**Background**

Installers often have to put equipment without rack rails, such as small servers, modems and power supplies, into four-post 19-inch racks. The distance between front and rear posts differs from rack to rack. We want one vented fixed shelf, one rack unit high and adjustable in depth, that suits most of them. We expect to sell 10,000 a year.

**Goals**

- Fit any post spacing from 550 to 850 mm, measured from the front face of the front posts to the rear face of the rear posts, with no steps between settings.
- Carry 80 kg spread evenly, with no more than 3 mm of sag in the deck.
- Offer a flat deck at least 600 mm deep and 375 mm wide.
- Let cooling air through: at least 15% of the deck open, and openings at front and rear.
- Be set and fitted with ordinary hand tools.
- Cost no more than 35 dollars to make, fixings included.

**Constraints**

- EIA-310 / IEC 60297 rack: panel 482.6 mm wide and at most 43.65 mm high, in a unit of 44.45 mm. Mounting holes are 465.1 mm apart across the rack and 31.75 mm apart in height. The opening between posts is 450 mm.
- Racks use M5, M6 or 10-32 screws.
- At short spacings the shelf may stand out behind the rear posts, but no more than 10 mm in front of the front ones.
- Mass at most 5 kg.
- Exposed metal must bond to the rack, 0.1 ohm or less at 25 A.
- Indoor equipment rooms; nothing may rust or shed flakes.

We are a general maker of racks and enclosures. We have laser cutting, machining, presses, welding, folding, turret punching, assembly and a coating line. Our regular suppliers cover castings, plastic mouldings, extrusions, plating, fasteners and slides.

**Design reasoning**

**What the load and the rack ask for**

The load is 80 × 9.81 = 785 N, or 196 N a corner when the shelf sits midway between the posts. The hard cases are the longest setting, where the supports reach furthest past the deck, and the middle of the deck, which wants to sag. The tightest dimension is the 450 mm between the posts, because every fixing on the sides must fit in it too.

**One tray and four sliding brackets**

One way to adjust depth is a deck in two telescoping halves. For 850 mm with 100 mm of overlap it needs 950 mm of deck. At the weight of the tray I end up with, that is 4.3 kg, and about 5.1 kg with its stiffeners, before any ears. It also leaves a step under the equipment.

I choose a single tray 700 mm long, with a bracket sliding on each side at each end. The front pair is 282 mm long and the rear pair 90 mm. Their ears can stand 218 and 56 mm beyond the tray, 974 mm in all, or 102.5 mm inside each end, which gives 495 mm. Below about 590 mm the short brackets are turned end for end, so that the front stays flush and the excess stands out behind. At long spacings the whole shelf can be turned round, so that the long pair reaches back.

**Keeping the deck flat within 5 kg**

A plain tray of 2 mm sheet would weigh 5.3 kg, over the limit before any brackets are added. Thinner sheet is less stiff, so I support it in the middle.

So the tray is 1.21 mm sheet with a hat-section stiffener of 0.76 mm under a solid centre strip. The stiffener takes about five-eighths of the load, 490 N. It is 35 mm deep, and with the strip above it has a second moment of about 36,000 mm⁴, so it bends some 0.3 mm over 700 mm. Most of the remaining sag is in the vented deck beside it. Tabs pass its load to the end walls, which pass it to the corners.

Aluminium would be lighter, but steel already meets the mass limit and the cost aim rules out paying for more. Tray and brackets are S235, the stiffener DC01.

**Air**

The deck has 220 slots of 35 × 7 mm in two banks, 17% of its area. Each end wall has 14 of the same size, so one slot shape serves all 248. The banks start 2.5 mm outside the stiffener's flanges and end 5.2 mm short of the brackets' upper lips, so nothing covers them.

**Getting nuts and screws between the posts**

Each bracket is held by two M5 screws from inside, with nuts outside. A 10 mm screw passes a 1.1 mm washer and the 1.21 mm wall, so its tip stands 7.7 mm outside the tray. The tray can then be 450 − 15.4 = 434.6 mm wide at most, and I make it 433.6, to leave room for tolerances and powder. The tips measure 449.0 mm across. A 12 mm screw would bring them to 453.0 mm and jam. The price is that only 0.8 mm of thread shows past the nut. The ears grow to 24.3 mm to reach the panel width once coated, and their 10 × 7.5 mm oblong holes take all three rack screws.

**Why the brackets have lips**

The brackets can be set to 974 mm, so they must hold there too. The tray then sits off centre and each long bracket carries 785 × 406 / 974 / 2 = 164 N. Its two screws are then 42 mm apart, the outer one 228 mm from the ear's face. On a flat plate the outer screw would have to pass 164 × 228 / 42 + 164 = 1,050 N. At 8 N m each screw clamps with about 6.5 kN, and at a friction of 0.15 it holds only 975 N, so the joint would slip.

I therefore make the bracket a channel. The tray stands on the lower lip, and the inner screw passes 164 × 218 / 52 = 690 N. If it does slip, the upper lip stops the tray. The bending stress at the tray's end is 36 N m / 1,130 mm³ = 32 MPa.

The height adds up as 43.4 = 2 × 1.9 of lips + 38.8 of tray + 0.8 of play for coating and bend scatter. The tray's slots lie 0.4 mm above its middle, which puts them on the brackets' hole line when the tray is down on the lower lips.

**Depth without steps**

Each side wall has two slots of 65 × 5.5 mm near each end. The bracket has round holes every 33 mm with 20 mm slots between them. The tray's slots are longer than the pitch and the bracket's slots fill in between its holes, so two screws can be fitted at every depth.

**Making it at 10,000 a year**

The tray is turret punched, folded on a press brake and tack welded at the corners. That asks for few punch shapes and for reliefs at the bend ends. The stiffener is made the same way, because 6,900 m a year does not pay for forming rolls.

The brackets come to 20,000 of each length, with three bends apiece. Folding them would be 120,000 strokes, so they are stamped in progressive dies. Both lengths share section, ear and hole pitch. Each is symmetric about its hole line, so one shape fits left and right and two dies cover four positions. All made pieces are powder coated black.

**Bought parts and earthing**

Powder insulates, so the fixings have to cut through it. The screws are M5 x 10 flanged button heads with a captive toothed washer, and the nuts are serrated flange nuts. The rack screws are not among the shelf's parts, and need toothed washers too. The washer's teeth also hold the screw while the nut is tightened from outside. A hexagon socket is used because only a key fits under the deck.

**Order of assembly**

The stiffener drops into the upturned tray with 0.3 mm to spare at each end. It is spot welded along its flanges and then through its tabs, and the corners are tacked. After coating, the brackets slide on from the ends, the screws come up through the open underside, and the nuts go on.

At the rack the rear brackets come off, since no ear passes between the posts. The shelf slides in from the front and they are bolted on again from behind.

**Check against the brief**

- Post spacing 550 to 850 mm: met, 491 to 970 mm between the ears' bearing faces.
- At most 10 mm in front of the posts: met, 6 mm, which can be kept at every spacing from 550 to 850 mm by turning the short brackets or the shelf.
- 80 kg: to be tested. I estimate about 175 MPa beside the ear holes with 80 kg at 974 mm; a proof load of 1.5 times may leave a local set there. It makes 262 MPa against S235's 235, so the ears need thicker or stronger steel if the buyer wants that proof.
- Sag of 3 mm: to be tested; estimate about 2 mm.
- Deck: met, 695 mm deep between the end bends and 417 mm wide between the upper lips, for 600 × 375 mm.
- Open area: met, 17% against 15%, with slots at both ends.
- Hand tools: a 3 mm key and an 8 mm socket, plus a driver for the rack screws. Whether the socket reaches the rear nuts beside the posts isn't shown; it must be tried in a rack, and the screws moved inboard if not.
- Panel width: 482.2 mm bare and 482.6 mm with powder on the ears' edges and between tray and brackets; with no room for the tray's tolerance, the ears' width must be settled on first samples. A 434 mm tray would bring it to 483.0 mm, 0.4 mm too wide.
- Panel height: met, 43.4 mm bare and 43.54 mm with 70 microns of powder on each face, of 43.65 mm. Brackets of 43.6 mm would come to 43.74 mm, 0.1 mm too high.
- Rack holes: met, on 465.1 × 31.75 mm.
- 450 mm opening: 449.0 mm as drawn. The worst sum of tray and screw tolerances reaches about 449.8 mm, to be tested on first samples. With a 434 mm tray it would be 450.2 mm, and some shelves could jam.
- Mass: met, 4.52 kg coated, of 5 kg.
- Bond: to be tested, 0.1 ohm at 25 A; the instructions must call for the rack screws' toothed washers.
- Rust and flaking: to be tested.
- Cost: not costed; parts, work and the dies' share must be priced against 35 dollars before the dies are ordered. Plain steel, shared slot and bracket shapes and stock fixings serve it.

Some weak spots stay open. At full reach the long bracket may drop 1 mm or more, a little into the unit below; the drop must be worked out at 850 mm too, and the bracket stiffened if it passes the 0.5 mm there is. The short brackets' screws are then only 16 mm apart, which leaves little reserve against a sideways push; a longer short bracket must spread them. The rating is for an even load: a 250 N point load in a vent bank may dent the deck, so the buyer must be asked whether equipment will stand on feet there. Fitting or removing the shelf means bolting or unbolting it with the unit below free, which the buyer has yet to agree to.

design.py (build123d, millimetres) builds the pieces and their assembly, and ends with product, the parts list, where each made piece names the folder of its shop programs. Its other words: bodies: what moves as one, the first standing still; joins: how the copies of a body hold; joints: a tree, each at 0 in the pose drawn; order: each copy with the way it comes from, and how far; show: about six seconds of the product at work; stands: false if it is held, hung or bolted down; mounted: what a wall, door or bench holds; carries: the load of its use; yearly: how many are made in a year; spec: the ratings, loads, sizes and flows of such a product; tools: tool points with their payload.

FILE: design.py
"""1U vented shelf for four-post 19-inch racks: 80 kg spread evenly, mounting depth 495 to 974 mm."""
from build123d import *


# Rack face: 19 inch, 1U, EIA-310 / IEC 60297
PANEL_W, PANEL_H = 482.2, 43.4  # bare; powder brings them to 482.6 and 43.54
RACK_HOLES_X, RACK_HOLES_Z = 465.1, 31.75
RATED_KG = 80

# Brackets
BRACKET_T = 1.9  # 14 gauge
BRACKET_R = 1.6  # inside radius
BRACKET_LIP = 10  # from the web's outer face
LONG_L, LONG_HOLES, LONG_SLOTS = 282, 8, 8
SHORT_L, SHORT_HOLES, SHORT_SLOTS = 90, 3, 2
FIRST_HOLE, LIP_START = 15.5, 11.5  # from the ear's face
HOLE_PITCH = 33
WEB_SLOT_L = 20
BOLT_HOLE = 6.5  # width of the web's holes and slots
NOTCH_W, NOTCH_DEPTH = 5, 6.5  # relief between lip and ear
CORNER_R, EAR_R = 1, 2.5
EAR_HOLE_L, EAR_HOLE_W = 10, 7.5  # for M5, M6 or 10-32 rack screws
PLAY = 0.8  # under the upper lip, for coats and the bends' scatter; the tray stands on the lower lip

# Tray
TRAY_W = 433.6
TRAY_L = 700
TRAY_H = PANEL_H - 2 * BRACKET_T - PLAY
TRAY_T = 1.21  # 18 gauge
TRAY_R = 1.2  # inside radius
TRAY_LIP = 10  # return lip under the side walls
END_H, END_R = 36.8, 2  # the end walls stop above these lips, with round corners
SEAM = 0.3  # between the walls at each corner
TACK_L = 5  # welds across each seam; they hand the end wall's load to the side wall
RELIEF = 2.5  # at the ends of the bends, from the outer faces
VENT_L, VENT_W = 35, 7
VENT_COLUMNS, VENT_ROWS = 10, 11  # in each bank
VENT_PITCH_X, VENT_PITCH_Y = 16, 50
BANK_X = 128  # middle of a bank
END_VENT_X = (-186, -128, -70, 0, 70, 128, 186)  # the same in the rear wall
END_VENT_PITCH = 12
ADJUST_L, ADJUST_W = 65, 5.5  # two screws fit each bracket at every depth
ADJUST_Y = (-310.5, -241.5, 241.5, 310.5)  # middles of the adjustment slots, behind the brackets
ADJUST_Z = PLAY / 2  # above the wall's middle: in line with the brackets' holes when the tray stands on the lower lips

# Stiffener: a hat section under the centre strip, with four tabs that are welded to the end walls
HAT_T = 0.76  # 22 gauge
HAT_R = 1.2
HAT_W, HAT_H, HAT_L = 70, 35, 690
HAT_FLANGE = 15  # also the width of the tabs
TAB_H = 28
TAB_GAP = 0.3  # to each end wall, so that it drops in; the electrodes draw the tabs onto the walls
HAT_SPAN = TRAY_L - 2 * (TRAY_T + TAB_GAP)  # over the tabs
WINDOW_L, WINDOW_W = 70, 40  # in its floor: the wash drains and the powder gets in
WINDOWS, WINDOW_PITCH = 7, 80

# Flanged button screw M5 x 10, ISO 7380-2: a truss head with a hexagon socket, as only a key fits under the deck
THREAD_D, THREAD_PITCH = 5, 0.8
SCREW_L = 10  # ends just outside its nut, to pass the posts
HEAD_D, HEAD_RIM, DOME_D, HEAD_H = 11.8, 1, 8.5, 2.75
SOCKET_AF, SOCKET_DEPTH = 3, 2.2
# Its captive contact washer, NF E 25-511: the teeth cut through the powder, earth the tray and keep the head from turning,
# and the cone's spring keeps the clamp as the powder settles
WASHER_D, WASHER_T = 12, 1.1

# Serrated flange nut M5, DIN 6923, whose teeth earth the bracket; tightened to 8 N m, it clamps with about 6.5 kN
NUT_AF, NUT_H = 8, 5
NUT_FLANGE_D, NUT_RIM, NUT_SLOPE = 11.8, 1, 0.8

# Depth setting: how far the ears stand beyond the tray's ends
FRONT_OUT, REAR_OUT = -4, 1
LEAST_OUT = -102.5  # both pairs: depth 495; or, with the front flush, the short pair turned end for end and 205 inboard
LONG_MOST_OUT, SHORT_MOST_OUT = 218, 56  # depth 974: the screws lie 42 and 16 apart, and the lower lips back up the outer ones
LONG_BOLTS, SHORT_BOLTS = (0, 3), (0, 2)  # the round holes in use, counted from the ear
SCREW_OUT = 45 * 360  # out of its nut and clear of the wall
NUT_OFF = 24  # clear of the passing ear

MID_Z = PANEL_H / 2
TRAY_Z = BRACKET_T + TRAY_H / 2
HAT_Z = TRAY_Z + TRAY_H / 2 - TRAY_T - HAT_H / 2
BOLT_Z = TRAY_Z + ADJUST_Z
EAR_W = (PANEL_W - TRAY_W) / 2
EAR_HOLE_X = (RACK_HOLES_X - TRAY_W) / 2
SCREW_X, NUT_X = TRAY_W / 2 - TRAY_T - WASHER_T, TRAY_W / 2 + BRACKET_T


def make_tray():
    """An inverted pan; the origin is its middle."""
    top, seam_x = TRAY_H / 2, TRAY_W / 2 - TRAY_T - SEAM / 2
    below = (Align.CENTER, Align.MAX)
    with BuildPart() as tray:
        # deck, side walls and their lips
        with BuildSketch(Plane.XZ):
            RectangleRounded(TRAY_W, TRAY_H, TRAY_R + TRAY_T)
            offset(amount=-TRAY_T, mode=Mode.SUBTRACT)
            Rectangle(TRAY_W - 2 * TRAY_LIP, TRAY_H, align=below, mode=Mode.SUBTRACT)
        extrude(amount=TRAY_L / 2, both=True)
        with BuildSketch(Plane.YZ):
            with Locations((0, top)), GridLocations(TRAY_L, 0, 2, 1):
                Rectangle(2 * RELIEF, 2 * RELIEF)
            with Locations([(y, ADJUST_Z) for y in ADJUST_Y]):
                SlotOverall(ADJUST_L, ADJUST_W)
        extrude(amount=TRAY_W / 2, both=True, mode=Mode.SUBTRACT)
        # end walls, standing between the side walls
        with BuildPart() as ends:
            with BuildSketch(Plane.YZ), Locations((0, top - END_H)):
                RectangleRounded(TRAY_L, 2 * END_H, TRAY_R + TRAY_T)
                offset(amount=-TRAY_T, mode=Mode.SUBTRACT)
                Rectangle(TRAY_L, END_H, align=below, mode=Mode.SUBTRACT)
            extrude(amount=TRAY_W / 2 - TRAY_T - SEAM, both=True)
            fillet(ends.edges().filter_by(Axis.Y).group_by(Axis.Z)[0], END_R)
            with BuildSketch(Plane.XZ):
                with Locations((0, top)), GridLocations(TRAY_W, 0, 2, 1):
                    Rectangle(2 * RELIEF, 2 * RELIEF)
                with Locations([(x, 0) for x in END_VENT_X]), GridLocations(0, END_VENT_PITCH, 1, 2):
                    SlotOverall(VENT_L, VENT_W)
            extrude(amount=TRAY_L / 2, both=True, mode=Mode.SUBTRACT)
        # tack welds at the foot of each seam, ground flush
        with Locations((0, 0, top - END_H + END_R + TACK_L / 2)), GridLocations(2 * seam_x, TRAY_L - TRAY_T, 2, 2):
            Box(SEAM, TRAY_T, TACK_L)
        # and from inside, level with the screws, against a sideways load
        with Locations((0, 0, ADJUST_Z)), GridLocations(2 * seam_x, TRAY_L - 1.5 * TRAY_T, 2, 2):
            Box(SEAM, TRAY_T / 2, TACK_L)
        # two banks of vents
        with BuildSketch(Plane.XY.offset(top)):
            with Locations((-BANK_X, 0), (BANK_X, 0)), GridLocations(VENT_PITCH_X, VENT_PITCH_Y, VENT_COLUMNS, VENT_ROWS):
                SlotOverall(VENT_L, VENT_W, rotation=90)
        extrude(amount=-TRAY_T, mode=Mode.SUBTRACT)
    return tray.part


def make_stiffener():
    """A hat section, open upward; the origin is its middle."""
    tip, radius = HAT_W / 2 + HAT_FLANGE, HAT_R + HAT_T / 2
    wall, level, end = ((size - HAT_T) / 2 for size in (HAT_W, HAT_H, HAT_SPAN))
    with BuildPart() as stiffener:
        with BuildSketch(Plane.XZ):
            with BuildLine():
                FilletPolyline((-tip, level), (-wall, level), (-wall, -level), (wall, -level), (wall, level), (tip, level), radius=radius)
            trace(line_width=HAT_T)
        extrude(amount=HAT_L / 2, both=True)
        # each wall runs on and turns outward as a tab
        with BuildSketch():
            with BuildLine():
                FilletPolyline((tip, -end), (wall, -end), (wall, end), (tip, end), radius=radius)
            trace(line_width=HAT_T)
            mirror(about=Plane.YZ)
        extrude(amount=TAB_H / 2, both=True)
        with BuildSketch(), GridLocations(0, WINDOW_PITCH, 1, WINDOWS):
            SlotOverall(WINDOW_L, WINDOW_W, rotation=90)
        extrude(amount=-HAT_H / 2, mode=Mode.SUBTRACT)
    return stiffener.part


def hole_y(n):
    """Distance of a bracket's round hole from the ear's face; the slots lie half-way between."""
    return FIRST_HOLE + n * HOLE_PITCH


def bracket(length, holes, slots):
    """A channel with an ear, the same for left and right. The origin lies on the hole line, at the ear's face and the web's inner face."""
    left = (Align.MAX, Align.CENTER)
    with BuildPart() as part:
        # web and lips
        with BuildSketch(Plane.XZ.offset(-LIP_START)) as channel:
            with Locations((BRACKET_T, 0)):
                Rectangle(BRACKET_LIP, PANEL_H, align=left)
            Rectangle(BRACKET_LIP, PANEL_H - 2 * BRACKET_T, align=left, mode=Mode.SUBTRACT)
            fillet(channel.vertices().group_by(Axis.X)[1], BRACKET_R)
            fillet(channel.vertices().group_by(Axis.X)[-1], BRACKET_R + BRACKET_T)
        extrude(amount=LIP_START - length)
        fillet(part.edges().filter_by(Axis.Z).group_by(Axis.X)[0], CORNER_R)
        # ear
        with BuildSketch() as ear:
            Polygon((0, 0), (EAR_W, 0), (EAR_W, BRACKET_T), (BRACKET_T, BRACKET_T), (BRACKET_T, LIP_START), (0, LIP_START), align=None)
            fillet(ear.vertices().sort_by_distance((BRACKET_T, BRACKET_T, 0))[0], BRACKET_R)
            fillet(ear.vertices().sort_by_distance((0, 0, 0))[0], BRACKET_R + BRACKET_T)
        extrude(amount=PANEL_H / 2, both=True)
        fillet(part.edges().filter_by(Axis.Y).group_by(Axis.X)[-1], EAR_R)
        with BuildSketch(Plane.XZ):
            with Locations((EAR_HOLE_X, 0)), GridLocations(0, RACK_HOLES_Z, 1, 2):
                SlotOverall(EAR_HOLE_L, EAR_HOLE_W)
        extrude(amount=-BRACKET_T, mode=Mode.SUBTRACT)
        # relief notches, and the line of holes and slots
        with BuildSketch(Plane.YZ):
            with Locations((LIP_START - NOTCH_W / 2, 0)), GridLocations(0, PANEL_H, 1, 2):
                SlotOverall(2 * NOTCH_DEPTH, NOTCH_W, rotation=90)
            with Locations([(hole_y(n), 0) for n in range(holes)]):
                Circle(BOLT_HOLE / 2)
            with Locations([(hole_y(n + 0.5), 0) for n in range(slots)]):
                SlotOverall(WEB_SLOT_L, BOLT_HOLE)
        extrude(amount=BRACKET_T, mode=Mode.SUBTRACT)
        at_notches = part.edges().filter_by(Axis.X).filter_by_position(Axis.Y, LIP_START - NOTCH_W - 1, LIP_START - NOTCH_W + 1).sort_by(Axis.Z)
        fillet([at_notches.first, at_notches.last], CORNER_R)
    return part.part


def make_long_bracket():
    return bracket(LONG_L, LONG_HOLES, LONG_SLOTS)


def make_short_bracket():
    return bracket(SHORT_L, SHORT_HOLES, SHORT_SLOTS)


def make_screw():
    """The head bears on its washer at z = 0."""
    with BuildPart() as screw:
        with BuildSketch(Plane.XZ):
            with BuildLine():
                side = Polyline((SOCKET_AF * 2 / 3, HEAD_H), (0, HEAD_H), (0, -SCREW_L), (THREAD_D / 2, -SCREW_L), (THREAD_D / 2, 0),
                                (HEAD_D / 2, 0), (HEAD_D / 2, HEAD_RIM), (DOME_D / 2, HEAD_RIM))
                RadiusArc(side @ 0, side @ 1, THREAD_D)
            make_face()
        revolve()
        chamfer(screw.edges().filter_by(GeomType.CIRCLE).sort_by(Axis.Z)[0], THREAD_PITCH / 2)
        with BuildSketch(Plane.XY.offset(HEAD_H)):
            RegularPolygon(SOCKET_AF / 2, 6, major_radius=False)
        extrude(amount=-SOCKET_DEPTH, mode=Mode.SUBTRACT)
        Cylinder(WASHER_D / 2, WASHER_T, align=(Align.CENTER, Align.CENTER, Align.MAX))  # pressed flat, without its teeth
    return screw.part


def make_flange_nut():
    """The flange bears on z = 0."""
    up = (Align.CENTER, Align.CENTER, Align.MIN)
    with BuildPart() as nut:
        with BuildSketch():
            RegularPolygon(NUT_AF / 2, 6, major_radius=False)
        extrude(amount=NUT_H)
        Cone(NUT_AF / 2 + 1.7 * NUT_H, NUT_AF / 2 - 0.2, NUT_H, align=up, mode=Mode.INTERSECT)  # takes the top corners off
        Cylinder(NUT_FLANGE_D / 2, NUT_RIM, align=up)  # without the teeth under it
        with Locations((0, 0, NUT_RIM)):
            Cone(NUT_FLANGE_D / 2, NUT_AF / 2, NUT_SLOPE, align=up)
        Cylinder(THREAD_D / 2, NUT_H, align=up, mode=Mode.SUBTRACT)
    return nut.part


# The four corners: side (x), end (y), setting, holes in use
CORNERS = {
    "front right": (1, -1, FRONT_OUT, LONG_BOLTS),
    "front left": (-1, -1, FRONT_OUT, LONG_BOLTS),
    "rear right": (1, 1, REAR_OUT, SHORT_BOLTS),
    "rear left": (-1, 1, REAR_OUT, SHORT_BOLTS),
}
BRACKET_AT = [Location(Plane((side * TRAY_W / 2, end * (TRAY_L / 2 + out), MID_Z), x_dir=(side, 0, 0), z_dir=(0, 0, -side * end)))
              for side, end, out, _ in CORNERS.values()]
BOLT_AT = [(side, end * (TRAY_L / 2 + out - hole_y(n))) for side, end, out, used in CORNERS.values() for n in used]

if __name__ == "__main__":
    long_bracket, short_bracket, screw, nut = make_long_bracket(), make_short_bracket(), make_screw(), make_flange_nut()
    assembly = Compound(children=[
        Location((0, 0, TRAY_Z)) * make_tray(),  # Tray-1
        Location((0, 0, HAT_Z)) * make_stiffener(),  # Stiffener-1
        *[place * long_bracket for place in BRACKET_AT[:2]],  # Long bracket
        *[place * short_bracket for place in BRACKET_AT[2:]],  # Short bracket
        *[Location((side * SCREW_X, y, BOLT_Z), (0, -90 * side, 0)) * screw for side, y in BOLT_AT],  # Screw
        *[Location((side * NUT_X, y, BOLT_Z), (0, 90 * side, 0)) * nut for side, y in BOLT_AT],  # Flange nut
    ])

BRACKETS = dict(zip(CORNERS, ("Long bracket-1", "Long bracket-2", "Short bracket-1", "Short bracket-2")))
BOLTS = dict(enumerate(BOLT_AT, 1))
BRACKET_GAP = TRAY_L + FRONT_OUT + REAR_OUT - LONG_L - SHORT_L


def bolt_joints(n, side, y):
    """The screw turns out of its nut, which is then taken off."""
    # In use the nut is turned, from outside and with one tool, while the washer's teeth hold the screw
    return [{"name": f"nut {n}", "type": "slide", "on": "frame", "moves": f"nut {n}", "at": [side * NUT_X, y, BOLT_Z], "axis": [side, 0, 0],
             "range": [0, NUT_OFF], "comes_out": True, "after": {f"screw {n}": SCREW_OUT}},
            {"name": f"screw {n}", "type": "screw", "on": f"nut {n}", "moves": f"screw {n}", "at": [side * SCREW_X, y, BOLT_Z], "axis": [-side, 0, 0],
             "pitch": THREAD_PITCH, "range": [0, SCREW_OUT], "comes_out": True}]


def bracket_joint(k, name):
    """Two bolts clamp a bracket to the wall. Without them it slides on its lips: in as far as the next bracket, or right off."""
    # With its nuts only slackened it also slides, for the fine setting, as far as the slots let the screws run
    # Both bolts hold it, and can be fitted from LEAST_OUT to its MOST_OUT; holds_by names the first
    _, end, out, _ = CORNERS[name]
    own = (2 * k + 1, 2 * k + 2)
    return {"name": name, "type": "slide", "on": "frame", "moves": name, "at": list(BRACKET_AT[k].position), "axis": [0, end, 0],
            "range": [-BRACKET_GAP, (LONG_L if end < 0 else SHORT_L) - out], "comes_out": True,
            "after": {f"screw {n}": SCREW_OUT for n in own} | {f"nut {n}": NUT_OFF for n in own},
            "holds_by": [f"Flange nut-{own[0]}", BRACKETS[name]]}


def setting(front, rear):
    """Joint values that put the ears so far beyond the tray's ends."""
    return {name: (front if end < 0 else rear) - out for name, (_, end, out, _) in CORNERS.items()}


product = {
    "name": "1U adjustable-depth vented rack shelf",
    "yearly": 10000,
    "pieces": {
        "Tray": {"folder": "tray", "material": "mild steel S235", "finish": "black paint"},
        "Stiffener": {"folder": "stiffener", "material": "steel DC01", "finish": "black paint"},
        "Long bracket": {"folder": "long_bracket", "material": "mild steel S235", "finish": "black paint"},
        "Short bracket": {"folder": "short_bracket", "material": "mild steel S235", "finish": "black paint"},
        "Screw": {"bought": "flanged button head socket screw M5 x 10, class 10.9, zinc plated, ISO 7380-2, with captive toothed contact washer",
                  "material": "steel, class 10.9", "finish": "zinc steel", "grams": 3.4,
                  "threads": [{"male": True, "d": THREAD_D, "pitch": THREAD_PITCH, "from": [0, 0, -WASHER_T], "to": [0, 0, -SCREW_L]}]},
        "Flange nut": {"bought": "serrated flange nut M5, class 8, zinc plated, DIN 6923",
                       "material": "steel, class 8", "finish": "zinc steel", "grams": 2.1,
                       "threads": [{"male": False, "d": THREAD_D, "pitch": THREAD_PITCH, "from": [0, 0, 0], "to": [0, 0, NUT_H]}]},
    },
    "bodies": {
        "frame": ["Tray-1", "Stiffener-1"],
        **{name: [copy] for name, copy in BRACKETS.items()},
        **{f"screw {n}": [f"Screw-{n}"] for n in BOLTS},
        **{f"nut {n}": [f"Flange nut-{n}"] for n in BOLTS},
    },
    # 12 spot welds along each flange of the stiffener and two through each tab, with a flat electrode on the outer face
    # the tray's own corner tacks are made at the same station, before coating, and have no entry
    "joins": [["Stiffener-1", "Tray-1", "weld"]],
    "joints": [*[bracket_joint(k, name) for k, name in enumerate(CORNERS)],
               *[joint for n, place in BOLTS.items() for joint in bolt_joints(n, *place)]],
    "order": [
        {"put": ["Tray-1"]},
        {"put": ["Stiffener-1"], "from": [0, 0, -1], "travel": 50},
        {"put": ["Long bracket-1", "Long bracket-2"], "from": [0, -1, 0], "travel": LONG_L + 10},
        {"put": ["Short bracket-1", "Short bracket-2"], "from": [0, 1, 0], "travel": SHORT_L + 10},
        # the screws come up through the open underside, clear of the lips
        *[{"put": [f"Screw-{n}"], "path": [[-side * 25, 0, 0], [0, 15 if y < 0 else -15, 0], [0, 0, -40]]} for n, (side, y) in BOLTS.items()],
        *[{"put": [f"Flange nut-{n}"], "from": [side, 0, 0], "travel": 25} for n, (side, _) in BOLTS.items()],
    ],
    "show": [
        {"move": {f"screw {n}": SCREW_OUT for n in BOLTS}, "seconds": 0.7},
        {"move": {f"nut {n}": NUT_OFF for n in BOLTS}, "seconds": 0.4},
        {"move": setting(LEAST_OUT, LEAST_OUT), "seconds": 1.2},
        {"move": setting(LONG_MOST_OUT, SHORT_MOST_OUT), "seconds": 1.8},
        {"move": setting(FRONT_OUT + 4 * HOLE_PITCH, REAR_OUT), "seconds": 1},
        {"move": {f"nut {n}": 0 for n in BOLTS}, "seconds": 0.4},
        {"move": {f"screw {n}": 0 for n in BOLTS}, "seconds": 0.7},
    ],
    "carries": [{"on": ["Tray-1"], "newtons": round(RATED_KG * 9.81)}],
    "stands": False,
    "mounted": list(BRACKETS.values()),  # by two cage nuts and rack screws to each ear, whose toothed washers earth it to the post
    "spec": {"size": [TRAY_L + REAR_OUT, PANEL_W, PANEL_H], "grams": 4520, "rated_kg": RATED_KG,
             "mates": [["Long bracket-1", "rack 19 1U"], ["Short bracket-1", "rack 19 1U"]],
             # a fixed shelf, no hot-swap unit: it is unbolted with the U below free
             "swap": {"pull": [0, -1, 0], "grip": "Tray-1", "tools": True, "undo": [f"Screw-{n}" for n in BOLTS]}},
}
